Our research group studies how independent motor controllers cooperate over a shared bus. We need a desktop test rig whose mistakes anyone can see: two stepper motors turn crossed, slotted discs through each other's slots. One disc can turn only while the other is parked in the right place. We use the rigs on our own benches and lend them to partner labs, where they are carried about, plugged in by students and run for hours indoors.

At power-up, each controller must know where its slot is without searching, since a searching disc could hit the other. One switch must cut power to both motors, and they mustn't restart by themselves when it returns. This is a middle-priced instrument: we'd rather buy standard parts than pay for tooling.

| Subject | Target or limit |
|---|---|
| Volume | 20 a year |
| Motors (given) | NEMA 17, 42 × 42 × 40 mm, 1.8°; 0.41 N·m holding, 0.29 N·m running |
| Motor interface (given) | four M3 on a 31 mm square; pilot 22 × 2 mm; 5 mm D shaft, 24 mm long |
| Space with discs turning, outside leads aside | 135 × 135 × 170 mm |
| Mass without adapter | 900 g at most |
| Overlap of the rims | 20 mm at least |
| Rotation | endless, up to 1,440°/s |
| Parking error that still lets the other disc pass | 2.5° |
| Angle reading | steps of 0.1° or finer |
| Motor surface | 70 °C at most |
| Connections (given) | 24 V adapter, 5.5 × 2.1 mm plug; CAN at 1 Mbit/s; USB-C to a laptop |
| Jammed disc | full 0.41 N·m |
| Finger on a rim, along the shaft | 10 N |
| Knock along a motor's shaft, or pull on its USB plug | 30 N, nothing breaks |

The designer's answer:

**What the crossing asks for**

The discs stand at right angles, and their planes meet in a line. Whichever disc turns must pass through the other's slot on that line. A parking error swings the slot's mouth sideways, so the error and the disc's thickness set the slot's width.

I take discs 80 mm across and 3 mm thick. The rim's centre lies 1 mm from the shaft toward the slot, which makes up for most of the slot's missing weight, so the rim reaches 41 mm at most. At 2.5° the slot's mouth moves 41 × sin 2.5° = 1.8 mm. A 6 mm slot leaves only 1.5 mm beside the other disc and would touch. An 8 mm slot leaves 2.5 mm, enough for 3.5°.

**Stacking the axes**

With one shaft upright and one level, the crossing line lies flat. The rig is then low, but its discs alone span 41 + 56.5 + 41 = 138.5 mm, over the 135 mm allowed. I make both shafts level and the crossing line upright, one motor above the other.

The 56.5 mm between the axes comes from the motors. Each motor's face lies 25 mm from the crossing line and its body reaches 21 mm from its axis, so its nearest edge is √(25² + 35.5²) = 43.4 mm from the other shaft. That clears the 41 mm rim by 2.4 mm. The rims overlap by at least 39 + 41 − 56.5 = 23.5 mm.

Discs of 100 mm would show more, but they reach 51 mm. With 2 mm of clearance, the axes then stand 67.7 mm apart and the lower one 60 mm above the table, 3 mm of it for the strips under the base. The top comes to 60 + 67.7 + 51 = 179 mm, over the limit.

**A disc at the very end of its shaft**

The disc's back is 23.5 mm from the motor's face and the shaft is 24 mm long, so only 0.5 mm of shaft enters the disc. A plastic boss behind the disc could carry a set screw, but plastic creeps under a screw's pressure. I put an aluminium hub there instead, 8 mm long and reamed to 5.02 mm. Its M3 set screw presses on the shaft's flat through metal alone.

A fork on the disc's back slides over the hub with 0.05 mm of play, and one screw draws its 3 mm end wall against the hub's tongue. The screw's head sweeps a radius of 14.3 mm and passes the other rim by about 1.5 mm.

At 20 rigs a year, the disc and its fork are printed as one piece in PETG, face down. The fork and bore are then milled to size. The hub is milled from bar. A jam puts roughly 8.5 MPa on the fork, an estimate still to be tested.

A 10 N finger at 38 mm bends the shaft with 380 N·mm, about 36 MPa where the flat thins it; its 303 stainless steel yields only above 200 MPa. At worst it lifts the rim opposite the screw, levers the disc about the end wall and asks 10 × (38 + 9) / 3.5 = 134 N of the disc screw. That screw clamps with about 250 N when tightened (0.15 N·m / (0.2 × 3 mm)), though the plastic under its washer will relax; the force it keeps has to be measured against those 134 N.

**One stand that keeps the shafts square**

Two bolted brackets would have to be squared to each other on every rig. I make the base, both uprights and both shelves as one piece of PA12, sintered from powder so that shelves and openings need no supports. It comes to about 107 g by estimate. The same shape in aluminium adds some 180 g and takes the rig to at least 930 g, over the limit.

The uprights are 42 mm wide and 4 mm thick and meet at a corner, where each stiffens the other. The lower disc runs through an 8 mm window in the tall upright, and the upper rim passes a notch in the short one. Shelves 0.5 mm below the motors leave room for print scatter, and two struts brace the upper shelf. Roots of 21 mm radius carry the walls into the 100 × 100 × 4 mm base.

The window leaves two legs, each 17 × 4 mm. A 30 N knock on the upper motor, with the base held, bends them just above the root with 30 × (112.7 − 25) = 2,630 N·mm. If the short upright gave no help, that is 2,630 / 90.7 = 29 MPa. Printed PA12 breaks at about 45 MPa.

Loose, the rig would tip at 7.4 × 50 / 113 = 3 N on the upper motor. Two hook-and-loop strips along the base's edges therefore hold it down, with their mates stuck to the bench. They are 25 mm wide and, when closed, 3 mm thick. The knock turns the rig about the base's edge with 30 × 116 = 3,480 N·mm, of which its weight takes 370. The far strip must hold (3,480 − 370) / 87.5 = 36 N and is bought for 0.04 × 25 × 100 = 100 N. A finger on a rim asks less than half as much.

The lower board's USB plug pulls out upward, about 102 mm from the base's front edge. At 30 N it strains the strips' rear ends most, with 3 × (30 × 102 − 370) / (50 × 100²) = 0.016 N/mm² of the 0.04. The strips' grip, and that of their glue on printed PA12, is to be tested. Spare mates go in the box for other benches, since without them the rig still tips.

**Torque to spare**

A disc of 19 g has an inertia of ½ × 0.019 × 0.04² = 1.5 × 10⁻⁵ kg·m², and the rotor brings it to 2.1 × 10⁻⁵. Reaching 1,440°/s (25 rad/s) in half a turn takes 0.25 s and 2.1 × 10⁻⁵ × 100 = 0.002 N·m. The motor gives 0.29 N·m, so there is no reducer, and its own bearings carry the disc. I run it at 70% current, which halves the copper heat (0.7² = 0.49).

**Knowing the slot's place at power-up**

A home switch needs a searching turn, which the brief rules out. Instead, a magnet on each shaft's rear end faces a 14-bit angle sensor on the controller board. It reads in steps of 360 / 16,384 = 0.022°, across 1.55 mm of air. A turned aluminium cup centres the magnet within about 0.04 mm.

The board therefore has to sit behind the motor. Two of the motor's four tie screws give way to M3 × 40 screws that carry it on spacers, and the other two keep the motor shut. Each board holds a microcontroller module, a 2 A stepper driver under a heat sink, and the CAN and USB circuits, whose small parts belong to the board's own layout.

**Bus plugs kept off the driver, power that can be cut**

A 24 V bus plug pushed onto the driver's outputs would destroy the driver. The phase socket is therefore a latching type with a 7.6 mm mouth, and the bus plug is 8.9 mm wide.

The adapter feeds a bought rocker switch in a cradle on the base. From there the supply goes through a 1.1 A resettable fuse to the lower board, and a four-wire link takes power and CAN to the upper one. Each board draws 0.5 A at most. When 24 V returns, each board resets and leaves its driver off until it is enabled again. No wire moves; all run behind the uprights, and two ties hold the link and the supply lead to eyes on the stand.

**Building it and taking it apart**

1. Glue on the magnet and cup, then fit the board behind the motor.
2. Set the hub against a gauge block, 15.5 mm from the motor's face, and plug in the phase lead.
3. Stick the strips under the base, and fix the switch and fuse on top of it.
4. Slide each motor in from behind, hub first through the 22.5 mm opening, and screw it on from the front while no disc is in the way.
5. Push the lower disc edge first into the window and screw it to its hub, then fit the upper disc.
6. Connect the link and supply, and tie the leads down.
7. Line up the slots by hand and store both readings.
8. Peel the film off the strips' mates and press the rig down on the bench.

One screw releases a disc, and the hub keeps its setting.

**Check against the brief**

- Volume: met; nothing needs a mould or die.
- Motors and their interface: met, with 3.4 mm holes for M3 on the 31 mm square, 22.5 mm openings for the 22 mm pilots and hubs reamed to 5.02 mm for the 5 mm shafts.
- Space: about 120 × 120 × 157 mm on its strips with the discs turning, before the guard named below; to be checked with it.
- Mass: 755 to 805 g estimated with 5 g of strips, also before the guard; to be weighed.
- Overlap: met, 23.5 mm at least.
- Rotation: endless, with ample torque for 1,440°/s; to be tested.
- Parking error: met as drawn, 3.5°. At 2.5°, 0.7 mm is left for build errors, which is to be tested.
- Angle steps: met, 0.022°.
- Slot known at power-up: provided without a search, by a sensor that is absolute over the whole turn and a stored home; to be tested.
- Motor surface: under 60 °C expected; to be tested.
- Connections: the 24 V socket and CAN link are provided; the USB-C sockets aren't in the model yet and must be placed on the boards. CAN at 1 Mbit/s to be tested.
- Power cut: met, one switch. Staying off afterwards: to be tested.
- Jam: to be tested, on the fork and on the set screw's grip.
- Finger: strips, shaft and new screw hold by calculation; the strips' grip, the relaxed screw and the plastic fork are to be tested.
- Knock: 36 N on a strip bought for 100 N, and 29 MPa in the stand; both to be tested.
- USB pull: it bends the tall upright less than the knock does; the board's mounting and the strips' grip are to be tested.
- Carrying about: not shown; a safe hold and the packing for partner labs have to be worked out and tried.
- Cost: not costed.

One weak spot can't stay, and safety for hands is missed until it's mended. Software alone keeps the discs apart, and no guard covers them, so a finger can be caught where they cross. A clear guard must keep hands out while they turn. Both rims also come out behind the uprights, so it has to close off the back as well, yet leave the switch and plugs within reach and let the motors' heat out. Its shape and fixing have to be worked out within the space allowed and the last 900 − 805 = 95 g, and the motors' temperature measured with it on.

Two more weak spots stay open. The two spare switch inputs on each board take the same plug, so it can go into the wrong one; one of them needs a socket of another size. And the rig must be levered off its strips with something flat under an edge of the base, since fingers don't fit into the 3 mm there: pulling it off by the upper motor takes about (100 × 87.5 + 370) / 116 = 79 N, which could break the stand: its legs would see up to 29 × 79 / 30 = 76 MPa. The base needs a lifting tab that fingers can grip.

The model below has no guard, and I won't release it until it has one.

design.py (build123d, millimetres) builds the pieces and their assembly, and ends with product, the parts list, where each made piece names the folder of its shop programs. Its other words: bodies: what moves as one, the first standing still; joins: how the copies of a body hold; joints: a tree, each at 0 in the pose drawn; holds_by: the pair that keeps a setting, or hand, or load; flexible: thin and springy; stops: copies that meet at the end of a range; cables: drawn only; order: each copy with the way it comes from, and how far; show: about six seconds of the product at work; in_place: wound, tied or threaded where it sits; yearly: how many are made in a year; spec: the ratings, loads, sizes and flows of such a product; drives: what moves each axis. Part 1 of 2:

FILE: design.py
"""Two-axis slotted-disc rig: two closed-loop steppers turn crossed discs through each other's slots."""

import math

from build123d import *


# Motor: NEMA 17 face; bought whole
MOTOR_W = 42
FRONT_L = 8.5
STACK_L = 22
REAR_L = 9.5
MOTOR_L = FRONT_L + STACK_L + REAR_L
CAP_CORNER = 4
CAP_BLEND = 0.5
CAP_EDGE = 0.8
STACK_CORNER = 7
STACK_BLEND = 2.5
HOLE_PITCH = 31
THREAD = 3
PILOT_D = 22
PILOT_H = 2
SHAFT_HOLE = 9
SHAFT_D = 5
SHAFT_OUT = 24
SHAFT_FLAT = 2  # from the axis
FLAT_L = 15
SHAFT_BACK = 38  # behind the motor's face
SHAFT_EDGE = 0.2
TIE_HOLE = 3.2
TIE_RECESS_D, TIE_RECESS = 6.5, 2.2  # DIN 974 diameter for an M3 head
TIE_L, TIE_HEAD_D, TIE_HEAD_H = 33, 5.5, 2  # JIS B 1111 pan head
CAP_LEAD = 0.3  # at the mouths of the rear cap's holes
BEARING_D, BEARING_W = 16, 5  # 625ZZ
BEARING_RING = 8.5
BEARING_PLAY = 0.04
REAR_BEARING = 31  # behind the motor's face
SPIGOT_L, SPIGOT_PLAY = 0.5, 0.01  # each cap's bearing boss enters the stack's bore, which centres the rotor
CAP_ROOM = 19  # flats of the room for the coil ends, from the axis
CAP_FLOOR = 3
WAVE_OD, WAVE_ID, WAVE_T, WAVE_HIGH = 15.6, 12.8, 0.2, 0.9  # 1.5 high when free
POLES, POLE_TEETH, ROTOR_TEETH = 8, 6, 50
TOOTH_PITCH = 360 / ROTOR_TEETH
TOOTH_GAP, TOOTH_DEPTH = 0.9, 0.7
BORE_D = 26
AIR_GAP = 0.05
YOKE = 18.5  # inner flats of the stack, from the axis
POLE_W = 3.6
SHOE_W, SHOE_BACK = 8.8, 14.4
FORMER_T, FORMER_RIM, FORMER_GAP = 0.4, 4, 0.5
COIL_BUILD = 3.1
ROTOR_L = 20
ROTOR_SPLIT = 0.6  # between the halves
ROTOR_MAGNET_D, ROTOR_MAGNET_T = 22, 2
BEARING_SPACER_D = 8
TERMINAL_W, TERMINAL_T = 16, 1
TERMINAL_IN, TERMINAL_OUT = 16, 25.5  # from the axis
TERMINAL_PINS = 20  # from the axis
LIP_T = 2.5  # of the rear cap, behind the terminal board
STACK_MID = -FRONT_L - STACK_L / 2

# Axes
CROSS = 20  # the disc planes cross on the upright line x = CROSS, y = -CROSS
LOWER_SHELF = 34.7
RISE = 56.5  # from the lower axis to the upper
SHELF_PLAY = 0.5  # under the motor, for the print's scatter and a 42.3 body
AXIS_OVER = MOTOR_W / 2 + SHELF_PLAY  # above its shelf
LOWER_Z = LOWER_SHELF + AXIS_OVER
UPPER_Z = LOWER_Z + RISE

# Stand
BASE, BASE_T = 100, 4
STRIP_W, STRIP_T = 25, 3  # hook-and-loop under two edges of the base, closed on its mate
UPRIGHT_W, UPRIGHT_T = 42, 4
UPRIGHT_OVER = 42.8  # top edge above the shelf
SETBACK = UPRIGHT_W / 2  # from the crossing line to each upright's face
MOTOR_BACKSET = SETBACK + UPRIGHT_T  # and to each motor's face
CORNER_R = 8
ROOT_R = 21
SHELF_L, SHELF_T = 39, 2
LOWER_COVE, UPPER_COVE = 19, 16  # radii under the shelves
STRUT, STRUT_LEAN, STRUT_BLEND = 7, 30.5, 40
WINDOW_W, WINDOW_SILL = 8, 18
WINDOW_TOP = 95
RIM_ROOM = 2  # between a turning rim and the stand
PILOT_HOLE = 22.5  # for the NEMA 17 pilot
PILOT_LEAD = 0.6
SCREW_HOLE = 3.4  # ISO 273 medium, for M3

# Disc
DISC_D, DISC_T = 80, 3
SLOT_W = 8
SLOT_END = 5.3  # from the axis
BALANCE = 1  # the rim's centre lies this far toward the slot, which makes up for most of the slot's missing weight
BORE_PLAY, FLAT_PLAY = 0.3, 0.25  # the D bore stands clear of the shaft's tip, which is 4.4 to 4.6 over its flat
FORK_JAW, FORK_WALL, FORK_R = 3.5, 3, 5  # on the disc's back, round the hub's tongue
FORK_PLAY, FORK_CORNER, FORK_LEAD = 0.05, 1.5, 0.5
DISC_ROOM = DISC_D / 2 + BALANCE + RIM_ROOM
DISC_BACK = MOTOR_BACKSET - DISC_T / 2  # from the motor's face

# Hub: aluminium, so that the set screw presses on the shaft's flat through metal alone
HUB_W, HUB_L = 11, 8
TONGUE = 9  # from the axis: the hub passes through the upright's pilot opening
HUB_CORNER, HUB_EDGE = FORK_CORNER, 0.3  # its cut corners stand clear of the fork's round ones
REAMED = 5.02  # slip fit on the 5 mm shaft, which is 0 to 0.012 under

BOARD_W, BOARD_T, BOARD_CORNER, BOARD_HOLE = 42.28, 1.6, 5.64, 3.3
SPACER_D, SPACER_BORE, SPACER_L = 6, 3.2, 6  # each stands on the floor of a tie screw's recess
STANDOFF = SPACER_L - TIE_RECESS  # from the motor's back to the board
MAGNET_D, MAGNET_T = 6, 2.5
CUP_D, CUP_GRIP, CUP_PLAY, CUP_EDGE = 8, 1.7, 0.05, 0.3  # the cup centres the magnet on the shaft's rear end within 0.04
ENCODER_W, ENCODER_L, ENCODER_H = 3.9, 4.9, 1.75  # SOIC-8
DRIVER_W, DRIVER_H = 5, 0.9  # QFN-28
DRIVER_AT = (-3.5, -9)
MODULE_AT = (0.5, 8)  # middle of its pads
MODULE_W, MODULE_L, MODULE_T, MODULE_TAIL = 18, 20, 0.8, 6.9
SHIELD_W, SHIELD_L, SHIELD_H = 15.8, 12.4, 2.4
SINK_W, SINK_H, SINK_FOOT, SINK_FIN = 9, 7, 1.5, 1
TAPE_T = 0.15
# JST PH sockets on the board: middle of the pin row, turn, ways
SOCKETS = {
    "bus in": (-14.6, 3.7, -90, 4),
    "bus out": (14.6, -7.4, 90, 4),
    "switch": (-8.1, -16.4, 0, 3),
    "sensor": (0.85, -16.4, 0, 3),
}
PHASE_AT, PHASE_TURN, PHASE_WAYS = (-14.6, -7.2), -90, 4  # the motor's socket on the board: middle of its rear pin row

# JST PH side-entry sockets and plugs
PH_PITCH, PH_PIN, PH_PIN_HOLE = 2, 0.5, 0.75
PH_ENDS = 3.9  # width beyond the outer pins
PH_H, PH_WALL = 4.8, 0.5
PH_MOUTH, PH_BACK, PH_WING = 6.25, 0.25, 1.35  # from the pin row
PH_DEEP, PH_PIN_L = 4.9, 4.7
PH_GRIP = 2  # of the plug, outside the socket
PH_TIGHT = 0.04  # the plug's friction lock
PH_WINDOW = (0.9, 2)  # in the socket's roof, at each end
PH_TAIL = 1.2  # under the board
WIRE_D = 1.3  # 24 AWG

# JST ZE side-entry socket and latching plug for the motor's phases: a 24 V bus plug doesn't fit it, nor its plug a bus socket
ZE_PITCH, ZE_STAGGER = 1.5, 3.7  # every second leg stands nearer the mouth
ZE_PIN, ZE_PIN_HOLE, ZE_PIN_L = 0.5, 0.75, 3.5
ZE_PEG, ZE_PEG_HOLE, ZE_PEG_SPAN = 1, 1.15, 7.6
ZE_W, ZE_H, ZE_WALL = 9, 5.8, 0.5
ZE_MOUTH, ZE_BACK = 7.35, 0.45  # from the rear pin row
ZE_PLUG_W, ZE_PLUG_H, ZE_PLAY = 7.5, 3.3, 0.1
ZE_DEEP, ZE_GRIP = 5.5, 2  # of the plug, inside and outside the socket
ZE_LATCH_W, ZE_LATCH_T, ZE_LATCH_ROOT = 3, 0.5, 1
ZE_BARB_H, ZE_BARB_L, ZE_CATCH = 0.5, 1.2, 0.8  # the barb catches behind a bar of the socket's roof
ZE_AXIS = ZE_WALL + ZE_PLUG_H / 2  # of the contacts, above the board
PHASE_WIRE_D = 1.15  # 24 AWG with thin insulation, for the ZE crimps

# Screws: ISO 7380 M3 x 8 with an ISO 10673 captive washer and a nylon patch, fitted dry, at 0.25 N m on the motors and 0.15 on the discs,
# over the patch's drag. With threadlocker, cured and wiped before the plastic pieces go on: ISO 4762 M3 x 40, at 0.25 N m,
# and ISO 4026 M3 x 4, at 0.4 N m. Motor and board screws share the front cap's threads:
# they go in 3.4 and 3.1, and their tips stay 2 apart
MOTOR_SCREW_L, BUTTON_D, BUTTON_H, BUTTON_KEY = 8, 5.7, 1.65, 2
NECK_D, NECK_L = 2.65, 1  # the thread is rolled after the washer is on, and keeps it there
BOARD_SCREW_L, CAP_HEAD_D, CAP_HEAD_H, CAP_KEY = 40, 5.5, 3, 2.5
WASHER_D, WASHER_BORE, WASHER_T = 7, 2.75, 0.6
SET_SCREW_L, SET_SCREW_KEY = 4, 1.5

# Supply switch with its 5.5 x 2.1 barrel socket, in a cradle on the base behind the uprights
SWITCH_AT = (-20, 38.5)
CRADLE_H, CRADLE_WALL, CRADLE_PLAY, CRADLE_GATE, CRADLE_LEAD = 5, 1.6, 0.3, 12, 0.5
SWITCH_L, SWITCH_W, SWITCH_H = 45, 18, 14
ROCKER_L, ROCKER_W, ROCKER_THROW, ROCKER_PIVOT = 14, 9, 16, 2.5
ROCKER_WELL = 5
BARREL_D, BARREL_PIN, BARREL_DEEP = 5.6, 2, 9.5
LEAD_HOLE = 3.4
FUSE_L, FUSE_W, FUSE_T = 10, 9, 4  # in its sleeve
FUSE_AT = (22, 37.5)
# Cable ties 2.5 x 100, each through an eye on the stand
STRAP_W, STRAP_T = 2.5, 1
STRAP_HEAD = (4.7, 5, 3.6)
EYE_L, EYE_W, EYE_BAR = 7, 3, 2
EYE_ROOM = 1  # round the strap
EYE_H = STRAP_T + EYE_ROOM + EYE_BAR
BUNDLE_AXIS = EYE_H + WIRE_D
BASE_EYE_AT = (9, SWITCH_AT[1])
STRUT_EYE_DOWN = 22  # along the far strut, from the shelf

ON_FLOOR = (Align.CENTER, Align.CENTER, Align.MIN)
HANGING = (Align.CENTER, Align.CENTER, Align.MAX)
CORNERS = [(x * HOLE_PITCH / 2, y * HOLE_PITCH / 2) for x in (-1, 1) for y in (-1, 1)]
TIE_CORNERS = [(x, y) for x, y in CORNERS if x * y > 0]  # two of the motor's tie screws stay in, and keep it shut
BOARD_CORNERS = [(x, y) for x, y in CORNERS if x * y < 0]  # the board's screws take the place of the other two
STAND = Pos(0, 0, STRIP_T)  # on its strips; the switch's place and the eyes' are in its frame
SWITCH = Pos(*SWITCH_AT, BASE_T)
PHASE_SOCKET = Location((*PHASE_AT, BOARD_T), (0, 0, PHASE_TURN))  # in its board's frame
BASE_EYE = Location((*BASE_EYE_AT, BASE_T), (0, 0, 180))
STRUT_TOP = Pos(CROSS - MOTOR_BACKSET - SHELF_L + CORNER_R, UPRIGHT_W / 2 - CROSS, LOWER_SHELF + RISE - SHELF_T) * Rot(0, -STRUT_LEAN, 0)
STRUT_EYE = STRUT_TOP * Plane((STRUT / 2, 0, -STRUT_EYE_DOWN), (-1, 0, 0), (0, 1, 0)).location


# Stand and discs

def root_outline(low, high, top):
    """A wall from low to high, which flares into the base on both sides."""
    with BuildSketch() as outline:
        with Locations(((low + high) / 2, 0)):
            Rectangle(high - low, top, align=(Align.CENTER, Align.MIN))
            Rectangle(high - low + 2 * ROOT_R, BASE_T + ROOT_R, align=(Align.CENTER, Align.MIN))
        with Locations((low - ROOT_R, BASE_T + ROOT_R), (high + ROOT_R, BASE_T + ROOT_R)):
            Circle(ROOT_R, mode=Mode.SUBTRACT)
    return outline.sketch


def upright(shelf, cove):
    """An upright with its root and shelf. Its back lies on x = 0, and the motor's axis runs along x."""
    top, under = shelf + UPRIGHT_OVER, shelf - SHELF_T
    side, front = root_outline(0, UPRIGHT_T, top), root_outline(-UPRIGHT_W / 2, UPRIGHT_W / 2, top)
    with BuildPart() as post:
        with BuildSketch(Plane.XZ):
            with Locations((0, under)):
                Rectangle(cove, cove, align=Align.MAX)
            with Locations((-cove, under - cove)):
                Circle(cove, mode=Mode.SUBTRACT)
            with Locations((0, shelf)):
                Rectangle(SHELF_L, SHELF_T, align=Align.MAX)
            add(side)
        extrude(amount=BASE / 2, both=True)
        with BuildSketch(Plane.YZ) as face:
            add(front)
            fillet(face.vertices().group_by(Axis.Y)[-1], CORNER_R)
        extrude(amount=BASE / 2, both=True, mode=Mode.INTERSECT)
        fillet(post.edges().filter_by(Axis.Z).group_by(Axis.X)[0], CORNER_R)
        # NEMA 17 face: pilot opening and four screw holes
        with BuildSketch(Plane.YZ):
            with Locations((0, shelf + AXIS_OVER)):
                Circle(PILOT_HOLE / 2)
                with Locations(*CORNERS):
                    Circle(SCREW_HOLE / 2)
        extrude(amount=UPRIGHT_T, mode=Mode.SUBTRACT)
        mouths = post.edges().filter_by(GeomType.CIRCLE).filter_by(lambda e: math.isclose(e.radius, PILOT_HOLE / 2))
        chamfer(mouths.sort_by(Axis.X)[0], PILOT_LEAD)
    return post.part


def strut():
    """The brace under the upper shelf, in the frame of its upright."""
    lean, under = math.radians(STRUT_LEAN), LOWER_SHELF + RISE - SHELF_T
    outer = SHELF_L - CORNER_R
    inner = outer - STRUT / math.cos(lean)
    foot = under - outer / math.tan(lean)
    with BuildPart() as brace:
        with BuildSketch(Plane.XZ) as outline:
            Polygon((-outer, under), (0, foot), (0, BASE_T), (UPRIGHT_T, BASE_T),
                    (UPRIGHT_T, under - (inner + UPRIGHT_T) / math.tan(lean)), (-inner, under), align=None)
            fillet(outline.vertices().sort_by_distance((0, foot, 0))[0], STRUT_BLEND)
        extrude(amount=STRUT / 2, both=True)
    return brace.part


def corner_post():
    """Where the uprights meet, with a root that carries theirs round the corner"""
    side = root_outline(-UPRIGHT_T / 2, UPRIGHT_T / 2, LOWER_SHELF + UPRIGHT_OVER - CORNER_R)
    with BuildPart() as post:
        for plane, mode in ((Plane.XZ, Mode.ADD), (Plane.YZ, Mode.INTERSECT)):
            with BuildSketch(plane):
                add(side)
            extrude(amount=BASE / 2, both=True, mode=mode)
    return post.part


def tie_eye():
    """A bridge for a cable tie, on z = 0; the wires lie on it along x"""
    with BuildPart() as eye:
        with BuildSketch(Plane.XZ) as outline:
            Rectangle(EYE_L, EYE_H, align=(Align.CENTER, Align.MIN))
            fillet(outline.vertices().group_by(Axis.Y)[-1], EYE_BAR / 2)
            Rectangle(STRAP_W + EYE_ROOM, STRAP_T + EYE_ROOM, align=(Align.CENTER, Align.MIN), mode=Mode.SUBTRACT)
        extrude(amount=EYE_W / 2, both=True)
    return eye.part


def cradle():
    """A rim on z = 0 round the supply switch, which takes the push and pull of the adapter's plug"""
    long, wide = SWITCH_L + 2 * CRADLE_PLAY, SWITCH_W + 2 * CRADLE_PLAY
    with BuildPart() as rim:
        with BuildSketch():
            RectangleRounded(long + 2 * CRADLE_WALL, wide + 2 * CRADLE_WALL, 2 * CRADLE_WALL)
            RectangleRounded(long, wide, CRADLE_WALL, mode=Mode.SUBTRACT)
        extrude(amount=CRADLE_H)
        chamfer(rim.faces().sort_by(Axis.Z)[-1].inner_wires()[0].edges(), CRADLE_LEAD)
        Box(2 * long, CRADLE_GATE, CRADLE_H, align=ON_FLOOR, mode=Mode.SUBTRACT)  # for the plug and the lead
    return rim.part


def make_stand():
    back = CROSS - MOTOR_BACKSET
    tall, short = upright(LOWER_SHELF + RISE, UPPER_COVE), upright(LOWER_SHELF, LOWER_COVE)
    brace, post, eye, rim = strut(), corner_post(), tie_eye(), cradle()
    with BuildPart() as stand:
        Box(BASE, BASE, BASE_T, align=ON_FLOOR)
        with Locations((back, -CROSS, 0)):
            add(tall)
            with GridLocations(0, UPRIGHT_W - STRUT, 1, 2):
                add(brace)
        with Locations(Location((CROSS, -back, 0), (0, 0, -90))):
            add(short)
        with Locations((back + UPRIGHT_T / 2, -back - UPRIGHT_T / 2, 0)):
            add(post)
        with Locations(BASE_EYE, STRUT_EYE):
            add(eye)
        with Locations(SWITCH):
            add(rim)
        Box(BASE, BASE, 2 * UPPER_Z, align=ON_FLOOR, mode=Mode.INTERSECT)  # the roots end at the base's edge
        # The window that the lower disc runs through
        with BuildSketch(Plane.XZ.offset(CROSS)):
            with Locations((CROSS, LOWER_Z)):
                Circle(DISC_ROOM)
            with Locations((back, 0)):
                Rectangle(BASE, 2 * UPPER_Z, align=Align.MIN, mode=Mode.SUBTRACT)
            with Locations((back - UPRIGHT_T, WINDOW_SILL)):
                Rectangle(ROOT_R, LOWER_Z - WINDOW_SILL, align=Align.MIN)
            with Locations((back, WINDOW_SILL)):
                Rectangle(ROOT_R, WINDOW_TOP - WINDOW_SILL, align=Align.MIN)
        extrude(amount=WINDOW_W / 2, both=True, mode=Mode.SUBTRACT)
        # A notch in the short upright's top edge lets the upper rim pass
        with BuildSketch(Plane.YZ.offset(CROSS)):
            with Locations((-CROSS, UPPER_Z)):
                Circle(DISC_ROOM)
        extrude(amount=WINDOW_W / 2, both=True, mode=Mode.SUBTRACT)
    return stand.part


def make_base_strip():
    """Both halves, closed, as one solid; it hangs under z = 0."""
    with BuildPart() as strip:
        Box(STRIP_W, BASE, STRIP_T, align=HANGING)
    return strip.part


def make_disc():
    """Its back lies on z = 0; the slot and the bore's flat look toward +y, and the fork opens toward -x."""
    reach = TONGUE + FORK_WALL
    with BuildPart() as disc:
        # The fork slides over the hub's tongue from the side, and one screw draws its end wall against the tongue
        with BuildSketch() as fork:
            with Locations((reach, 0)):
                Rectangle(reach + HUB_W / 2, HUB_W + 2 * FORK_JAW, align=(Align.MAX, Align.CENTER))
            fillet(fork.vertices().group_by(Axis.X)[-1], FORK_R)
            with Locations((TONGUE, 0)):
                RectangleRounded(2 * reach, HUB_W + FORK_PLAY, FORK_CORNER, align=(Align.MAX, Align.CENTER), mode=Mode.SUBTRACT)
        extrude(amount=-HUB_L)
        mouth = disc.edges().group_by(Axis.Z)[0].filter_by_position(Axis.Y, -HUB_W / 2 - FORK_PLAY, HUB_W / 2 + FORK_PLAY)
        chamfer(mouth.filter_by_position(Axis.X, 0, TONGUE + FORK_PLAY), FORK_LEAD)
        with Locations((SLOT_W / 2, 0, 0)):  # one jaw ends beside the slot
            Box(reach, reach, HUB_L, align=(Align.MAX, Align.MIN, Align.MAX), mode=Mode.SUBTRACT)
        with Locations(Plane((reach, 0, -HUB_L / 2), z_dir=(1, 0, 0))):
            Hole(SCREW_HOLE / 2, FORK_WALL)
        with BuildSketch():
            with Locations((0, BALANCE)):
                Circle(DISC_D / 2)
            with Locations((0, SLOT_END + DISC_D / 2)):
                SlotOverall(DISC_D, SLOT_W, rotation=90, mode=Mode.SUBTRACT)
        extrude(amount=DISC_T)
        with BuildSketch():  # for the tip of the 5 mm D shaft
            Circle((SHAFT_D + BORE_PLAY) / 2)
            with Locations((0, SHAFT_FLAT + FLAT_PLAY)):
                Rectangle(SHAFT_D, SHAFT_D, align=(Align.CENTER, Align.MIN), mode=Mode.SUBTRACT)
        extrude(amount=DISC_T, mode=Mode.SUBTRACT)
    return disc.part


def make_hub():
    """In the frame of its disc, whose back lies on its face"""
    with BuildPart() as hub:
        with BuildSketch() as outline:
            with Locations((TONGUE, 0)):
                Rectangle(TONGUE + HUB_W / 2, HUB_W, align=(Align.MAX, Align.CENTER))
            behind_slot, *corners = outline.vertices().sort_by_distance((-HUB_W, HUB_W, 0))
            chamfer(corners, HUB_CORNER)
            fillet(outline.vertices().sort_by_distance(behind_slot)[0], HUB_W / 2)
            Circle(REAMED / 2, mode=Mode.SUBTRACT)  # for the NEMA 17 shaft
        extrude(amount=-HUB_L)
        levels = hub.edges().group_by(Axis.Z)
        chamfer(levels[0] + levels[-1], HUB_EDGE)
        # M3 for the set screw, over the shaft's flat, and M3 for the disc's screw
        for plane, length in ((Plane.XZ, -HUB_W / 2), (Plane.YZ, TONGUE)):
            with BuildSketch(plane):
                with Locations((0, -HUB_L / 2)):
                    Circle(THREAD / 2)
            extrude(amount=length, mode=Mode.SUBTRACT)
    return hub.part


# The motor. Its face lies on z = 0, the shaft points to +z and the socket to -x.

def motor_outline(corner, blend):
    with BuildSketch() as outline:
        Rectangle(MOTOR_W, MOTOR_W)
        chamfer(outline.vertices(), corner)
        fillet(outline.vertices(), blend)
    return outline.sketch


def octagon(flats):
    return RegularPolygon(flats, POLES, major_radius=False, rotation=180 / POLES, mode=Mode.PRIVATE)


def make_front_cap():
    outline, room = motor_outline(CAP_CORNER, CAP_BLEND), octagon(CAP_ROOM)
    with BuildPart() as cap:
        extrude(outline, amount=-FRONT_L)
        with BuildSketch(Plane.XZ):  # broken front edges
            Polygon((CAP_EDGE - MOTOR_W / 2, 0), (-MOTOR_W / 2, -CAP_EDGE), (-MOTOR_W / 2, -FRONT_L),
                    (MOTOR_W / 2, -FRONT_L), (MOTOR_W / 2, -CAP_EDGE), (MOTOR_W / 2 - CAP_EDGE, 0), align=None)
        across = extrude(amount=MOTOR_W, both=True, mode=Mode.INTERSECT)
        add(across, rotation=(0, 0, 90), mode=Mode.INTERSECT)
        Cylinder(PILOT_D / 2, PILOT_H, align=ON_FLOOR)
        with BuildSketch(Plane.XY.offset(-CAP_FLOOR)):
            add(room)
        extrude(amount=-FRONT_L, mode=Mode.SUBTRACT)
        Cylinder((BORE_D - SPIGOT_PLAY) / 2, FRONT_L + SPIGOT_L, align=HANGING)
        Cylinder(BEARING_D / 2, FRONT_L + SPIGOT_L, align=HANGING, mode=Mode.SUBTRACT)
        Hole(SHAFT_HOLE / 2)
        with Locations(*CORNERS):
            Hole(THREAD / 2)
    return cap.part


def make_rear_cap():
    outline, room = motor_outline(CAP_CORNER, CAP_BLEND), octagon(CAP_ROOM)
    seat = REAR_BEARING + BEARING_W + WAVE_HIGH
    with BuildPart() as cap:
        with BuildSketch(Plane.XY.offset(-MOTOR_L)):
            add(outline)
            Rectangle(TERMINAL_OUT, TERMINAL_W, align=(Align.MAX, Align.CENTER))
        extrude(amount=REAR_L)
        with BuildSketch(Plane.XY.offset(CAP_FLOOR - MOTOR_L)):
            add(room)
        extrude(amount=REAR_L, mode=Mode.SUBTRACT)
        with BuildSketch(Plane.XY.offset(LIP_T - MOTOR_L)):
            Rectangle(TERMINAL_OUT, TERMINAL_W, align=(Align.MAX, Align.CENTER))
        extrude(amount=REAR_L, mode=Mode.SUBTRACT)
        with Locations((0, 0, -MOTOR_L)):
            Cylinder((BORE_D - SPIGOT_PLAY) / 2, REAR_L + SPIGOT_L, align=ON_FLOOR)
        with Locations((0, 0, -seat)):
            Cylinder((BEARING_D + BEARING_PLAY) / 2, REAR_L, align=ON_FLOOR, mode=Mode.SUBTRACT)
        with Locations(Plane(origin=(0, 0, -MOTOR_L), z_dir=(0, 0, -1))):
            Hole(SHAFT_HOLE / 2, REAR_L)
            with Locations(*CORNERS):
                CounterBoreHole(TIE_HOLE / 2, TIE_RECESS_D / 2, TIE_RECESS, REAR_L)
        chamfer([edge for mouth in cap.faces().sort_by(Axis.Z)[0].inner_wires() for edge in mouth.edges()], CAP_LEAD)
    return cap.part


def make_tie_screw():
    with BuildPart() as screw:
        Cylinder(TIE_HEAD_D / 2, TIE_HEAD_H, align=ON_FLOOR)
        fillet(screw.edges().group_by(Axis.Z)[-1], TIE_HEAD_H / 2)
        Cylinder(THREAD / 2, TIE_L, align=HANGING)
        chamfer(screw.edges().group_by(Axis.Z)[0], 0.35)
        with BuildSketch(Plane.XY.offset(TIE_HEAD_H)):  # cross recess
            with PolarLocations(0, 2, angular_range=180):
                Rectangle(THREAD, 0.8)
        extrude(amount=-1.4, mode=Mode.SUBTRACT)
    return screw.part


def make_stator_stack():
    outline, yoke = motor_outline(STACK_CORNER, STACK_BLEND), octagon(YOKE)
    gaps = [360 / POLES * pole + TOOTH_PITCH * (k + 1 - POLE_TEETH / 2) for pole in range(POLES) for k in range(POLE_TEETH - 1)]
    with BuildPart() as stack:
        with BuildSketch(Plane.XY.offset(STACK_MID)):
            add(outline)
            add(yoke, mode=Mode.SUBTRACT)
            with PolarLocations(SHOE_BACK, POLES):
                Rectangle(YOKE - SHOE_BACK, POLE_W, align=(Align.MIN, Align.CENTER))
                Rectangle(SHOE_W / 3, SHOE_W, align=(Align.MAX, Align.CENTER))
            Circle(BORE_D / 2, mode=Mode.SUBTRACT)
            with Locations(*[Rot(0, 0, turn) * Pos(BORE_D / 2, 0) for turn in gaps]):
                Rectangle(2 * TOOTH_DEPTH, TOOTH_GAP, mode=Mode.SUBTRACT)
            with Locations(*CORNERS):
                Circle(TIE_HOLE / 2, mode=Mode.SUBTRACT)
        extrude(amount=STACK_L / 2, both=True)
    return stack.part


def make_coil_former():
    """One of two halves, pushed in from either end of the stack, whose middle lies on z = 0."""
    outer, inner = octagon(YOKE), octagon(YOKE - FORMER_T)
    with BuildPart() as former:
        with BuildSketch():
            add(outer)
            add(inner, mode=Mode.SUBTRACT)
            with PolarLocations(SHOE_BACK, POLES):
                Rectangle(FORMER_T, SHOE_W, align=(Align.MIN, Align.CENTER))
        extrude(amount=STACK_L / 2 + FORMER_RIM)
        for wall, mode in ((FORMER_T, Mode.ADD), (0, Mode.SUBTRACT)):  # a sleeve round each pole
            with BuildSketch():
                with PolarLocations(SHOE_BACK, POLES):
                    Rectangle(YOKE - SHOE_BACK, POLE_W + 2 * wall, align=(Align.MIN, Align.CENTER))
            extrude(amount=STACK_L / 2 + wall, mode=mode)
        Box(MOTOR_W, MOTOR_W, FORMER_GAP, mode=Mode.SUBTRACT)
    return former.part


def make_coil():
    """Round the pole that lies along +x."""
    wide, long = POLE_W + 2 * FORMER_T, STACK_L + 2 * FORMER_T
    with BuildPart() as coil:
        with BuildSketch(Plane.YZ.offset(SHOE_BACK + FORMER_T)):
            RectangleRounded(wide + 2 * COIL_BUILD, long + 2 * COIL_BUILD, COIL_BUILD)
            Rectangle(wide, long, mode=Mode.SUBTRACT)
        extrude(amount=YOKE - SHOE_BACK - 2 * FORMER_T)
    return coil.part


def make_terminal_board():
    with BuildPart() as plate:
        with BuildSketch():
            with Locations((-TERMINAL_IN, 0)):
                Rectangle(TERMINAL_OUT - TERMINAL_IN, TERMINAL_W, align=(Align.MAX, Align.CENTER))
            with Locations(*[(-TERMINAL_PINS, y) for y in pin_row(6)]):
                Circle(PH_PIN_HOLE / 2, mode=Mode.SUBTRACT)
        extrude(amount=-TERMINAL_T)
    return plate.part


def make_shaft():
    with BuildPart() as shaft:
        with Locations((0, 0, SHAFT_OUT)):
            Cylinder(SHAFT_D / 2, SHAFT_OUT + SHAFT_BACK, align=HANGING)
        chamfer(shaft.edges().filter_by(GeomType.CIRCLE), SHAFT_EDGE)
        with Locations((0, SHAFT_FLAT, SHAFT_OUT)):
            Box(SHAFT_D, SHAFT_D, FLAT_L, align=(Align.CENTER, Align.MIN, Align.MAX), mode=Mode.SUBTRACT)
    return shaft.part


def make_rotor_half():
    """The middle of the rotor lies on z = 0."""
    with BuildPart() as half:
        with BuildSketch(Plane.XY.offset(ROTOR_SPLIT / 2)):
            Circle(BORE_D / 2 - AIR_GAP)
            with PolarLocations(BORE_D / 2, ROTOR_TEETH):
                Rectangle(2 * TOOTH_DEPTH, TOOTH_GAP, mode=Mode.SUBTRACT)
            Circle(SHAFT_D / 2, mode=Mode.SUBTRACT)
        extrude(amount=(ROTOR_L - ROTOR_SPLIT) / 2)
        Cylinder(ROTOR_MAGNET_D / 2, ROTOR_MAGNET_T, mode=Mode.SUBTRACT)
    return half.part


def ring(outside, bore, long):
    with BuildPart() as part:
        with BuildSketch():
            Circle(outside / 2)
            Circle(bore / 2, mode=Mode.SUBTRACT)
        extrude(amount=long)
    return part.part


def make_rotor_magnet():
    return ring(ROTOR_MAGNET_D, SHAFT_D, ROTOR_MAGNET_T)


def make_front_bearing_spacer():
    return ring(BEARING_SPACER_D, SHAFT_D, -STACK_MID - ROTOR_L / 2 - BEARING_W)


def make_rear_bearing_spacer():
    return ring(BEARING_SPACER_D, SHAFT_D, REAR_BEARING + STACK_MID - ROTOR_L / 2)


def make_bearing_inner_ring():
    return ring(BEARING_RING, SHAFT_D, BEARING_W)


def make_bearing_outer_ring():
    """With its balls and shields as one solid"""
    with BuildPart() as outer:
        Cylinder(BEARING_D / 2, BEARING_W, align=ON_FLOOR)
        chamfer(outer.edges().filter_by(GeomType.CIRCLE), 0.3)
        with Locations((0, 0, 0), (0, 0, BEARING_W)):
            Cylinder(WAVE_ID / 2, 0.6, mode=Mode.SUBTRACT)
        Hole((BEARING_RING + 2 * BEARING_PLAY) / 2)
    return outer.part


def make_wave_washer():
    wave, turns = (WAVE_HIGH - WAVE_T) / 2, [math.radians(10 * k) for k in range(36)]
    edges = [Edge.make_spline([(d / 2 * math.cos(a), d / 2 * math.sin(a), wave + wave * math.cos(3 * a)) for a in turns], periodic=True)
             for d in (WAVE_ID, WAVE_OD)]
    with BuildPart() as washer:
        extrude(Face.make_surface_from_curves(*edges), amount=WAVE_T, dir=(0, 0, 1))
    return washer.part


# The controller. The board's underside lies on z = 0 and faces the motor.

def pin_row(ways, pitch=PH_PITCH):
    return [pitch * (k - (ways - 1) / 2) for k in range(ways)]


PHASE_PINS = pin_row(PHASE_WAYS, ZE_PITCH)
PHASE_LEGS = [(x, -ZE_STAGGER * (k % 2)) for k, x in enumerate(PHASE_PINS)]
PHASE_PEGS = [(side * ZE_PEG_SPAN / 2, -ZE_STAGGER / 2) for side in (-1, 1)]


def socket_place(name):
    x, y, turn, _ = SOCKETS[name]
    return Location((x, y, BOARD_T), (0, 0, turn))


def make_controller_board():
    with BuildPart() as board:
        with BuildSketch() as outline:
            Rectangle(BOARD_W, BOARD_W)
            chamfer(outline.vertices(), BOARD_CORNER)
            with Locations(*CORNERS):
                Circle(BOARD_HOLE / 2, mode=Mode.SUBTRACT)
            for x, y, turn, ways in SOCKETS.values():
                with Locations(Location((x, y), turn)):
                    with GridLocations(PH_PITCH, 0, ways, 1):
                        Circle(PH_PIN_HOLE / 2, mode=Mode.SUBTRACT)
            with Locations(Location(PHASE_AT, PHASE_TURN)):
                with Locations(*PHASE_LEGS):
                    Circle(ZE_PIN_HOLE / 2, mode=Mode.SUBTRACT)
                with Locations(*PHASE_PEGS):
                    Circle(ZE_PEG_HOLE / 2, mode=Mode.SUBTRACT)
        extrude(amount=BOARD_T)
    return board.part


def socket(ways, board):
    """JST PH, side entry: it stands on z = 0 with its pin row along x and its mouth toward -y."""
    span = PH_PITCH * (ways - 1)
    wide, from_mouth = span + PH_ENDS, (Align.CENTER, Align.MIN, Align.MIN)
    with BuildPart() as body:
        with Locations((0, -PH_MOUTH, 0)):
            Box(wide, PH_MOUTH + PH_WING, PH_H, align=from_mouth)
        with Locations((0, -PH_BACK, 0)):
            Box(wide - 3 * PH_WALL, PH_MOUTH, PH_H, align=from_mouth, mode=Mode.SUBTRACT)
        with Locations((0, -PH_MOUTH, PH_WALL)):
            Box(wide - 2 * PH_WALL, PH_DEEP, PH_H - 2 * PH_WALL, align=from_mouth, mode=Mode.SUBTRACT)
            Box(span - PH_PITCH, PH_DEEP - 1, PH_H, align=from_mouth, mode=Mode.SUBTRACT)  # keyway
        with Locations((0, PH_DEEP / 2 - PH_MOUTH, PH_H)):
            with GridLocations(span + PH_WALL, 0, 2, 1):
                Box(*PH_WINDOW, PH_WALL, align=HANGING, mode=Mode.SUBTRACT)
        with Locations(*[(x, PH_PIN / 2, (PH_H + PH_PIN) / 2) for x in pin_row(ways)]):
            Box(PH_PIN, PH_PIN_L, PH_PIN, align=(Align.CENTER, Align.MAX, Align.MAX))
            Box(PH_PIN, PH_PIN, (PH_H + PH_PIN) / 2 + board + PH_TAIL, align=(Align.CENTER, Align.MAX, Align.MAX))
    return body.part


def plug(ways):
    """JST PHR, in the frame of its socket."""
    span = PH_PITCH * (ways - 1)
    wide, from_mouth = span + PH_ENDS, (Align.CENTER, Align.MIN, Align.MIN)
    with BuildPart() as body:
        with Locations((0, -PH_MOUTH - PH_GRIP, PH_WALL)):
            Box(wide - 2 * PH_WALL + PH_TIGHT, PH_DEEP + PH_GRIP, PH_H - 2 * PH_WALL, align=from_mouth)
            Box(span - PH_PITCH, PH_DEEP + PH_GRIP - 1, PH_H - PH_WALL, align=from_mouth)  # key
            Box(wide, PH_WALL, PH_H - PH_WALL, align=from_mouth)  # finger rim
        with BuildSketch(Plane.XZ):
            with Locations(*[(x, PH_H / 2) for x in pin_row(ways)]):
                Rectangle(PH_PIN, PH_PIN)
        extrude(amount=PH_PIN_L, mode=Mode.SUBTRACT)
        with BuildSketch(Plane.XZ.offset(PH_MOUTH + PH_GRIP)):
            with Locations(*[(x, PH_H / 2) for x in pin_row(ways)]):
                Rectangle(WIRE_D + 0.1, WIRE_D + 0.5)
        extrude(amount=-1, mode=Mode.SUBTRACT)
    return body.part


def make_bus_in_socket():
    return socket(4, BOARD_T)


def make_bus_out_socket():
    return socket(4, BOARD_T)


def make_phase_socket():
    """JST ZE, side entry: it stands on z = 0 with its rear pin row along x and its mouth toward -y."""
    from_mouth = (Align.CENTER, Align.MIN, Align.MIN)
    with BuildPart() as body:
        with Locations((0, -ZE_MOUTH, 0)):
            Box(ZE_W, ZE_MOUTH + ZE_BACK, ZE_H, align=from_mouth)
        with Locations((0, -ZE_MOUTH, ZE_WALL)):
            Box(ZE_PLUG_W + ZE_PLAY, ZE_DEEP, ZE_PLUG_H + ZE_PLAY, align=from_mouth, mode=Mode.SUBTRACT)
            Box(ZE_LATCH_W + 2 * ZE_PLAY, ZE_DEEP, ZE_H - 2 * ZE_WALL, align=from_mouth, mode=Mode.SUBTRACT)  # for the latch
        with Locations((0, ZE_CATCH - ZE_MOUTH, ZE_H - ZE_WALL)):
            Box(ZE_LATCH_W + 2 * ZE_PLAY, ZE_BARB_L + 2 * ZE_PLAY, ZE_WALL, align=from_mouth, mode=Mode.SUBTRACT)  # for its barb
        with Locations(*[(x, ZE_DEEP - ZE_MOUTH, ZE_AXIS) for x in PHASE_PINS]):
            Box(ZE_PIN, ZE_PIN_L, ZE_PIN, align=(Align.CENTER, Align.MAX, Align.CENTER))
        with Locations(*PHASE_LEGS):
            Box(ZE_PIN, ZE_PIN, BOARD_T + PH_TAIL, align=HANGING)
        with Locations(*PHASE_PEGS):
            Cylinder(ZE_PEG / 2, BOARD_T, align=HANGING)
    return body.part


def make_switch_socket():
    return socket(3, BOARD_T)


def make_motor_socket():
    return socket(6, TERMINAL_T - PH_TAIL / 2)


def make_board_plug():
    return plug(4)


def make_phase_plug():
    """JST ZER, in the frame of its socket. Its latch springs from the nose, and a thumb on the free end lets it go."""
    nose, end, catch = ZE_DEEP - ZE_MOUTH, -ZE_MOUTH - ZE_GRIP, ZE_CATCH + ZE_PLAY - ZE_MOUTH
    top = ZE_H - ZE_WALL - ZE_PLAY
    with BuildPart() as body:
        with Locations((0, end, ZE_AXIS)):
            Box(ZE_PLUG_W, ZE_DEEP + ZE_GRIP, ZE_PLUG_H, align=(Align.CENTER, Align.MIN, Align.CENTER))
        with BuildSketch(Plane.YZ):
            with Locations((nose, top)):
                Rectangle(ZE_LATCH_ROOT, top - ZE_AXIS, align=Align.MAX)
                Rectangle(ZE_DEEP + ZE_GRIP, ZE_LATCH_T, align=Align.MAX)
            Polygon((catch, top), (catch + ZE_BARB_L, top), (catch, top + ZE_BARB_H), align=None)
        extrude(amount=ZE_LATCH_W / 2, both=True)
        with Locations(*[(x, nose, ZE_AXIS) for x in PHASE_PINS]):
            Box(ZE_PIN, ZE_PIN_L, ZE_PIN, align=(Align.CENTER, Align.MAX, Align.CENTER), mode=Mode.SUBTRACT)
        with BuildSketch(Plane.XZ.offset(-end)):
            with Locations(*[(x, ZE_AXIS) for x in PHASE_PINS]):
                Rectangle(PHASE_WIRE_D + 0.1, PHASE_WIRE_D + 0.5)
        extrude(amount=-1, mode=Mode.SUBTRACT)
    return body.part


def make_motor_plug():
    return plug(6)


def make_encoder_chip():
    """SOIC-8, hanging under z = 0."""
    with BuildPart() as chip:
        with Locations((0, 0, -0.15)):
            Box(ENCODER_W, ENCODER_L, ENCODER_H - 0.15, align=HANGING)
        with GridLocations(ENCODER_W + 0.3, 1.27, 2, 4):
            Box(0.3, 0.4, 1, align=HANGING)
        with GridLocations(ENCODER_W + 1.2, 1.27, 2, 4):
            Box(0.9, 0.4, 0.2, align=HANGING)
    return chip.part


def make_driver_chip():
    with BuildPart() as chip:
        Box(DRIVER_W, DRIVER_W, DRIVER_H, align=ON_FLOOR)
    return chip.part


def make_radio_module():
    """ESP32-C3-WROOM-02: its carrier, with the aerial toward +y."""
    with BuildPart() as carrier:
        with BuildSketch():
            with Locations((0, MODULE_L / 2 - MODULE_TAIL)):
                Rectangle(MODULE_W, MODULE_L)
            with GridLocations(MODULE_W, 1.5, 2, 9):
                Circle(0.3, mode=Mode.SUBTRACT)
        extrude(amount=MODULE_T)
    return carrier.part


def make_radio_shield():
    with BuildPart() as shield:
        Box(SHIELD_W, SHIELD_L, SHIELD_H, align=ON_FLOOR)
        fillet(shield.edges().group_by(Axis.Z)[-1], 0.3)
    return shield.part


def make_heat_sink():
    with BuildPart() as sink:
        Box(SINK_W, SINK_W, SINK_FOOT + TAPE_T, align=ON_FLOOR)  # with its thermal tape
        with GridLocations((SINK_W - SINK_FIN) / 3, (SINK_W + SINK_FIN) / 3, 4, 3):
            Box(SINK_FIN, (SINK_W - 2 * SINK_FIN) / 3, SINK_H + TAPE_T, align=ON_FLOOR)
    return sink.part


def make_encoder_magnet():
    with BuildPart() as magnet:
        Cylinder(MAGNET_D / 2, MAGNET_T, align=HANGING)
        chamfer(magnet.edges().filter_by(GeomType.CIRCLE), 0.2)
    return magnet.part


def make_magnet_cup():
    """The shaft enters from +z and the magnet from -z, until they meet on z = 0"""
    with BuildPart() as cup:
        with BuildSketch(Plane.XZ) as wall:
            seat = (MAGNET_D + CUP_PLAY) / 2
            Polygon((REAMED / 2, CUP_GRIP), (REAMED / 2, 0), (seat, 0), (seat, -MAGNET_T), (CUP_D / 2, -MAGNET_T), (CUP_D / 2, CUP_GRIP), align=None)
            levels = wall.vertices().group_by(Axis.Y)
            chamfer(levels[0] + levels[-1], CUP_EDGE)
        revolve(axis=Axis.Z)
    return cup.part


def make_board_spacer():
    return ring(SPACER_D, SPACER_BORE, SPACER_L)


def make_washer():
    return ring(WASHER_D, WASHER_BORE, WASHER_T)


def make_motor_screw():
    with BuildPart() as screw:
        with BuildSketch(Plane.XZ):
            with BuildLine():
                Polyline((1.3, BUTTON_H), (0, BUTTON_H), (0, -MOTOR_SCREW_L), (THREAD / 2 - 0.35, -MOTOR_SCREW_L),
                         (THREAD / 2, 0.35 - MOTOR_SCREW_L), (THREAD / 2, -NECK_L), (NECK_D / 2, -NECK_L), (NECK_D / 2, 0),
                         (BUTTON_D / 2, 0), (BUTTON_D / 2, 0.3))
                RadiusArc((BUTTON_D / 2, 0.3), (1.3, BUTTON_H), -BUTTON_D / 2)
            make_face()
        revolve(axis=Axis.Z)
        with BuildSketch(Plane.XY.offset(BUTTON_H)):
            RegularPolygon(BUTTON_KEY / 2, 6, major_radius=False)
        extrude(amount=-1.1, mode=Mode.SUBTRACT)
    return screw.part


def make_disc_screw():
    return make_motor_screw()


def make_board_screw():
    with BuildPart() as screw:
        Cylinder(CAP_HEAD_D / 2, CAP_HEAD_H, align=ON_FLOOR)
        Cylinder(THREAD / 2, BOARD_SCREW_L, align=HANGING)
        ends = screw.edges().filter_by(GeomType.CIRCLE).sort_by(Axis.Z)
        chamfer([ends[0], ends[-1]], 0.3)
        with BuildSketch(Plane.XY.offset(CAP_HEAD_H)):
            RegularPolygon(CAP_KEY / 2, 6, major_radius=False)
        extrude(amount=-1.6, mode=Mode.SUBTRACT)
    return screw.part


def make_set_screw():
    with BuildPart() as screw:
        Cylinder(THREAD / 2, SET_SCREW_L, align=HANGING)
        chamfer(screw.edges().filter_by(GeomType.CIRCLE).sort_by(Axis.Z)[0], 0.35)
        with BuildSketch():
            RegularPolygon(SET_SCREW_KEY / 2, 6, major_radius=False)
        extrude(amount=-2, mode=Mode.SUBTRACT)
    return screw.part


# The supply lead's switch and fuse, and the cable ties

def make_switch_case():
    """It lies on z = 0; the lead leaves at +x, and the barrel socket opens at -x."""
    floor = SWITCH_H - ROCKER_WELL
    with BuildPart() as case:
        Box(SWITCH_L, SWITCH_W, SWITCH_H, align=ON_FLOOR)
        fillet(case.edges(), 2.5)
        with Locations((0, 0, floor)):
            Box(ROCKER_L + 2, ROCKER_W + 0.4, ROCKER_WELL, align=ON_FLOOR, mode=Mode.SUBTRACT)
        with Locations(Location((0, 0, floor + ROCKER_PIVOT), (90, 0, 0))):
            Cylinder(1.05, ROCKER_W + 2.4, mode=Mode.SUBTRACT)
        with BuildSketch(Plane.YZ.offset(-SWITCH_L / 2)):
            with Locations((0, SWITCH_H / 2)):
                Circle(BARREL_D / 2)
                Circle(BARREL_PIN / 2, mode=Mode.SUBTRACT)
        extrude(amount=BARREL_DEEP, mode=Mode.SUBTRACT)
        with Locations(Plane((SWITCH_L / 2, 0, BUNDLE_AXIS), z_dir=(1, 0, 0))):
            Hole(LEAD_HOLE / 2, 4)
    return case.part


def make_switch_rocker():
    """About its pivot, switched on: its +x half lies on the floor of the well."""
    half, slope = ROCKER_L / 2, math.tan(math.radians(ROCKER_THROW / 2))
    keel = -ROCKER_PIVOT / math.cos(math.radians(ROCKER_THROW / 2))
    with BuildPart() as rocker:
        with BuildSketch(Plane.XZ):
            with Locations(Rot(0, 0, -ROCKER_THROW / 2)):
                Polygon((0, keel), (half, keel + half * slope), (half, ROCKER_WELL), (0, ROCKER_WELL - 1),
                        (-half, ROCKER_WELL), (-half, keel + half * slope), align=None)
        extrude(amount=ROCKER_W / 2, both=True)
        Cylinder(1, ROCKER_W + 2, rotation=(90, 0, 0))
    return rocker.part


def make_supply_fuse():
    """On edge on z = 0, in heat-shrink sleeving; its legs are spliced into the red wire, which runs along x."""
    with BuildPart() as fuse:
        Box(FUSE_L, FUSE_T, FUSE_W, align=ON_FLOOR)
        fillet(fuse.edges(), FUSE_T / 3)
    return fuse.part


def make_cable_tie():
    """In the frame of its eye, drawn tight round the bar and the wires, with its tail cut off; one loop for both leads"""
    low, high = EYE_H - EYE_BAR, EYE_H + 2 * WIRE_D
    with BuildPart() as tie:
        with BuildSketch(Plane.YZ):
            with Locations((0, (low + high) / 2)):
                RectangleRounded(EYE_W + 2 * STRAP_T, high - low + 2 * STRAP_T, STRAP_T)
                Rectangle(EYE_W, high - low, mode=Mode.SUBTRACT)
        extrude(amount=STRAP_W / 2, both=True)
        with Locations((0, (EYE_W + STRAP_T) / 2, high)):
            Box(*STRAP_HEAD, align=ON_FLOOR)
        fillet(tie.edges().group_by(Axis.Z)[-1], STRAP_T / 2)
    return tie.part

# Places. Each motor has its slot side toward +y and its socket toward the hidden corner of the stand.
LOWER = STAND * Plane((CROSS, MOTOR_BACKSET - CROSS, LOWER_Z), (1, 0, 0), (0, -1, 0)).location
UPPER = STAND * Plane((CROSS - MOTOR_BACKSET, -CROSS, UPPER_Z), (0, -1, 0), (1, 0, 0)).location
MOTORS = (LOWER, UPPER)
BOARD = Plane((0, 0, -MOTOR_L - STANDOFF), (0, 1, 0), (0, 0, -1)).location  # in its motor's frame
BOARDS = [m * BOARD for m in MOTORS]
TERMINAL_Z = -FRONT_L - STACK_L - PH_H
MOTOR_SOCKET = Location((-TERMINAL_PINS, 0, TERMINAL_Z), (0, 0, -90))
MIDDLE = Pos(0, 0, STACK_MID)
TURNED_OVER = Rot(180, 0, 0)
BEARINGS = [Pos(0, 0, -BEARING_W), Pos(0, 0, -REAR_BEARING - BEARING_W)]
FUSE = STAND * Pos(*FUSE_AT, BASE_T)
ROCKER = STAND * SWITCH * Pos(0, 0, SWITCH_H - ROCKER_WELL + ROCKER_PIVOT)
WHEELS = [m * Pos(0, 0, DISC_BACK) for m in MOTORS]
SET_SCREW = Plane((0, SHAFT_FLAT + SET_SCREW_L, -HUB_L / 2), (0, 0, 1), (0, 1, 0)).location  # in its disc's frame
FORK_SEAT = Plane((TONGUE + FORK_WALL, 0, -HUB_L / 2), (0, 0, 1), (1, 0, 0)).location  # likewise
MOTOR_SEATS = [m * Pos(x, y, UPRIGHT_T) for m in MOTORS for x, y in CORNERS]
DISC_SEATS = [w * FORK_SEAT for w in WHEELS]

if __name__ == "__main__":
    stand, disc, hub, cup, strip = make_stand(), make_disc(), make_hub(), make_magnet_cup(), make_base_strip()
    front_cap, rear_cap, stack, former, coil = make_front_cap(), make_rear_cap(), make_stator_stack(), make_coil_former(), make_coil()
    terminal, motor_socket, wave = make_terminal_board(), make_motor_socket(), make_wave_washer()
    shaft, half, rotor_magnet = make_shaft(), make_rotor_half(), make_rotor_magnet()
    front_spacer, rear_spacer = make_front_bearing_spacer(), make_rear_bearing_spacer()
    inner, outer, magnet = make_bearing_inner_ring(), make_bearing_outer_ring(), make_encoder_magnet()
    board, encoder, driver, sink = make_controller_board(), make_encoder_chip(), make_driver_chip(), make_heat_sink()
    bus_in, bus_out, phase, switch = make_bus_in_socket(), make_bus_out_socket(), make_phase_socket(), make_switch_socket()
    module, shield = make_radio_module(), make_radio_shield()
    board_plug, phase_plug, motor_plug = make_board_plug(), make_phase_plug(), make_motor_plug()
    case, rocker, fuse, tie = make_switch_case(), make_switch_rocker(), make_supply_fuse(), make_cable_tie()
    set_screw, disc_screw, tie_screw = make_set_screw(), make_disc_screw(), make_tie_screw()
    spacer, washer, motor_screw, board_screw = make_board_spacer(), make_washer(), make_motor_screw(), make_board_screw()
    assembly = Compound(children=[
        STAND * stand,  # Stand-1
        *[STAND * Pos(side * (BASE - STRIP_W) / 2, 0, 0) * strip for side in (-1, 1)],  # Base strip
        *[w * disc for w in WHEELS],  # Disc
        *[w * hub for w in WHEELS],  # Hub
        *[w * SET_SCREW * set_screw for w in WHEELS],  # Set screw
        *[m * front_cap for m in MOTORS],  # Motor front cap
        *[m * stack for m in MOTORS],  # Motor stator
        *[m * rear_cap for m in MOTORS],  # Motor rear cap
        *[m * Pos(x, y, TIE_RECESS - MOTOR_L) * TURNED_OVER * tie_screw for m in MOTORS for x, y in TIE_CORNERS],  # Motor tie screw
        *[m * MIDDLE * side * former for m in MOTORS for side in (Location(), TURNED_OVER)],  # Motor coil former
        *[m * MIDDLE * Rot(0, 0, 360 / POLES * k) * coil for m in MOTORS for k in range(POLES)],  # Motor coil
        *[m * Pos(0, 0, TERMINAL_Z) * terminal for m in MOTORS],  # Motor terminal board
        *[m * MOTOR_SOCKET * motor_socket for m in MOTORS],  # Motor socket
        *[m * seat * outer for m in MOTORS for seat in BEARINGS],  # Motor bearing outer ring
        *[m * BEARINGS[1] * Pos(0, 0, -WAVE_HIGH) * wave for m in MOTORS],  # Motor wave washer
        *[m * shaft for m in MOTORS],  # Motor shaft
        *[m * MIDDLE * side * half for m in MOTORS for side in (Location(), Rot(0, 0, TOOTH_PITCH / 2) * TURNED_OVER)],  # Motor rotor half
        *[m * MIDDLE * Pos(0, 0, -ROTOR_MAGNET_T / 2) * rotor_magnet for m in MOTORS],  # Motor rotor magnet
        *[m * MIDDLE * Pos(0, 0, ROTOR_L / 2) * front_spacer for m in MOTORS],  # Motor front spacer
        *[m * Pos(0, 0, -REAR_BEARING) * rear_spacer for m in MOTORS],  # Motor rear spacer
        *[m * seat * inner for m in MOTORS for seat in BEARINGS],  # Motor bearing inner ring
        *[m * Pos(0, 0, -SHAFT_BACK) * magnet for m in MOTORS],  # Encoder magnet
        *[m * Pos(0, 0, -SHAFT_BACK) * cup for m in MOTORS],  # Magnet cup
        *[seat * washer for seat in MOTOR_SEATS + DISC_SEATS],  # Washer
        *[seat * Pos(0, 0, WASHER_T) * motor_screw for seat in MOTOR_SEATS],  # Motor screw
        *[seat * Pos(0, 0, WASHER_T) * disc_screw for seat in DISC_SEATS],  # Disc screw
        *[b * board for b in BOARDS],  # Controller board
        *[b * encoder for b in BOARDS],  # Encoder chip
        *[b * Pos(*MODULE_AT, BOARD_T) * module for b in BOARDS],  # Radio module
        *[b * Pos(*MODULE_AT, BOARD_T + MODULE_T) * shield for b in BOARDS],  # Radio shield
        *[b * Pos(*DRIVER_AT, BOARD_T) * driver for b in BOARDS],  # Driver chip
        *[b * Pos(*DRIVER_AT, BOARD_T + DRIVER_H) * sink for b in BOARDS],  # Heat sink
        *[b * socket_place("bus in") * bus_in for b in BOARDS],  # Bus in socket
        *[b * socket_place("bus out") * bus_out for b in BOARDS],  # Bus out socket
        *[b * PHASE_SOCKET * phase for b in BOARDS],  # Phase socket
        *[b * socket_place(name) * switch for b in BOARDS for name in ("switch", "sensor")],  # Switch socket
        *[b * Pos(x, y, -SPACER_L) * spacer for b in BOARDS for x, y in BOARD_CORNERS],  # Board spacer
        *[b * Pos(x, y, BOARD_T) * board_screw for b in BOARDS for x, y in BOARD_CORNERS],  # Board screw
        *[m * MOTOR_SOCKET * motor_plug for m in MOTORS],  # Motor plug
        *[b * PHASE_SOCKET * phase_plug for b in BOARDS],  # Phase plug
        *[b * socket_place("bus out") * board_plug for b in BOARDS],  # Link plug
        BOARDS[0] * socket_place("bus in") * board_plug,  # Supply plug-1
        STAND * SWITCH * case,  # Supply switch-1
        ROCKER * rocker,  # Supply switch rocker-1
        FUSE * fuse,  # Supply fuse-1
        *[STAND * place * tie for place in (BASE_EYE, STRUT_EYE)],  # Cable tie
    ])


def copies(name, axis, each=1):
    """The copies of a piece that belong to axis 1 (lower) or 2 (upper)."""
    return [f"{name}-{(axis - 1) * each + k + 1}" for k in range(each)]


def rotor(n):
    return [*copies("Motor shaft", n), *copies("Motor rotor half", n, 2), *copies("Motor rotor magnet", n), *copies("Motor front spacer", n),
            *copies("Motor rear spacer", n), *copies("Motor bearing inner ring", n, 2)]


def motor(n):
    return [*copies("Motor front cap", n), *copies("Motor stator", n), *copies("Motor rear cap", n), *copies("Motor coil former", n, 2),
            *copies("Motor coil", n, POLES), *copies("Motor terminal board", n), *copies("Motor socket", n),
            *copies("Motor bearing outer ring", n, 2), *copies("Motor wave washer", n), *copies("Motor tie screw", n, 2), *rotor(n)]


def disc_fastener(n):
    return [f"Disc screw-{n}", f"Washer-{len(MOTOR_SEATS) + n}"]


def turning(n):
    return [*rotor(n), f"Encoder magnet-{n}", f"Magnet cup-{n}", f"Hub-{n}", f"Set screw-{n}", f"Disc-{n}", *disc_fastener(n)]


def board_sockets(n):
    return [*copies("Bus in socket", n), *copies("Bus out socket", n), *copies("Phase socket", n), *copies("Switch socket", n, 2)]


def point(place, *at):
    return [round(v, 3) for v in (place * Pos(*at)).position]


def way(place, *along):
    return [round(v, 3) for v in ((place * Pos(*along)).position - place.position).normalized()]


def waypoint(place, at, along):
    return ["stand", point(place, *at), way(place, *along)]


def terminal_of(place, x, outward):
    """Where a wire leaves (outward = 1) or enters (-1) its crimp in a plug."""
    return waypoint(place, (x, 1 - PH_MOUTH - PH_GRIP, PH_H / 2), (0, -outward, 0))


def phase_wire(m, k):
    """Wire k of a motor's lead, which loops round one corner to the board; wire 0 is the innermost."""
    r, y, x = 5 + 1.5 * k, (-5, -1, 1, 5)[k], PHASE_AT[1] + PHASE_PINS[k]
    out, side = TERMINAL_PINS + PH_MOUTH + PH_GRIP, -PHASE_AT[0] + ZE_MOUTH + ZE_GRIP
    z0, z1 = TERMINAL_Z + PH_H / 2, -MOTOR_L - STANDOFF - BOARD_T - ZE_AXIS
    return [terminal_of(m * MOTOR_SOCKET, -y, 1),
            waypoint(m, (-out - 1, y, z0), (-1, 0, 0)),
            waypoint(m, (-out - 1 - r, y - r, z0), (0, -1, 0)),
            waypoint(m, (-out - 1 - r, 3 - side, z0 - 4), (0, -1, -0.5)),
            waypoint(m, (x - r, -side - 1 - r, z1), (1, 0, 0)),
            waypoint(m, (x, -side - 1, z1), (0, 1, 0)),
            waypoint(m * BOARD * PHASE_SOCKET, (PHASE_PINS[3 - k], 1 - ZE_MOUTH - ZE_GRIP, ZE_AXIS), (0, 1, 0))]


def bundled(at, along, across, k):
    """Where wire k of four lies in a bundle whose middle passes at."""
    frame = Plane(at, Vector(across) - Vector(along).normalized() * Vector(across).dot(Vector(along).normalized()), along).location
    half = WIRE_D / 2 + 0.03
    return waypoint(frame, ((-half, -half, half, half)[k], (-half, half, -half, half)[k], 0), (0, 0, 1))


def through_tie(eye, across, k):
    return [bundled(point(STAND * eye, x, 0, BUNDLE_AXIS), way(eye, 1, 0, 0), across, k) for x in (-EYE_L / 2 - 1, EYE_L / 2 + 1)]


def fanned(socket_at, k, outward):
    """Wire k, straight for 4 behind its plug."""
    run = [terminal_of(socket_at, pin_row(4)[k], outward), waypoint(socket_at, (pin_row(4)[k], -PH_MOUTH - PH_GRIP - 4, PH_H / 2), (0, -outward, 0))]
    return run[::outward]


def link_wire(k):
    """From the lower board, over its motor and past the far strut, up into the upper board."""
    return [*fanned(BOARDS[0] * socket_place("bus out"), k, 1),
            bundled((9, 43, 94), (-0.45, -1, 0), (1, 0, 0), k),
            bundled((-4, 18, 88), (-0.55, -1, -0.35), (1, 0, 0), k),
            *through_tie(STRUT_EYE, (0, -1, 0), k),
            bundled((-41, -3, 69), (-1, -0.8, 0), (0, -1, 0), k),
            bundled((-51, -12, 80), (-0.2, -0.2, 1), (0, -1, 0), k),
            *fanned(BOARDS[1] * socket_place("bus out"), k, -1)]


def to_switch(k):
    """Wire k of the supply lead, from the tie on the base into the switch."""
    return [*through_tie(BASE_EYE, (0, 0, 1), k), bundled(point(STAND * SWITCH, SWITCH_L / 2 - 4, 0, BUNDLE_AXIS), (-1, 0, 0), (0, 0, 1), k)]
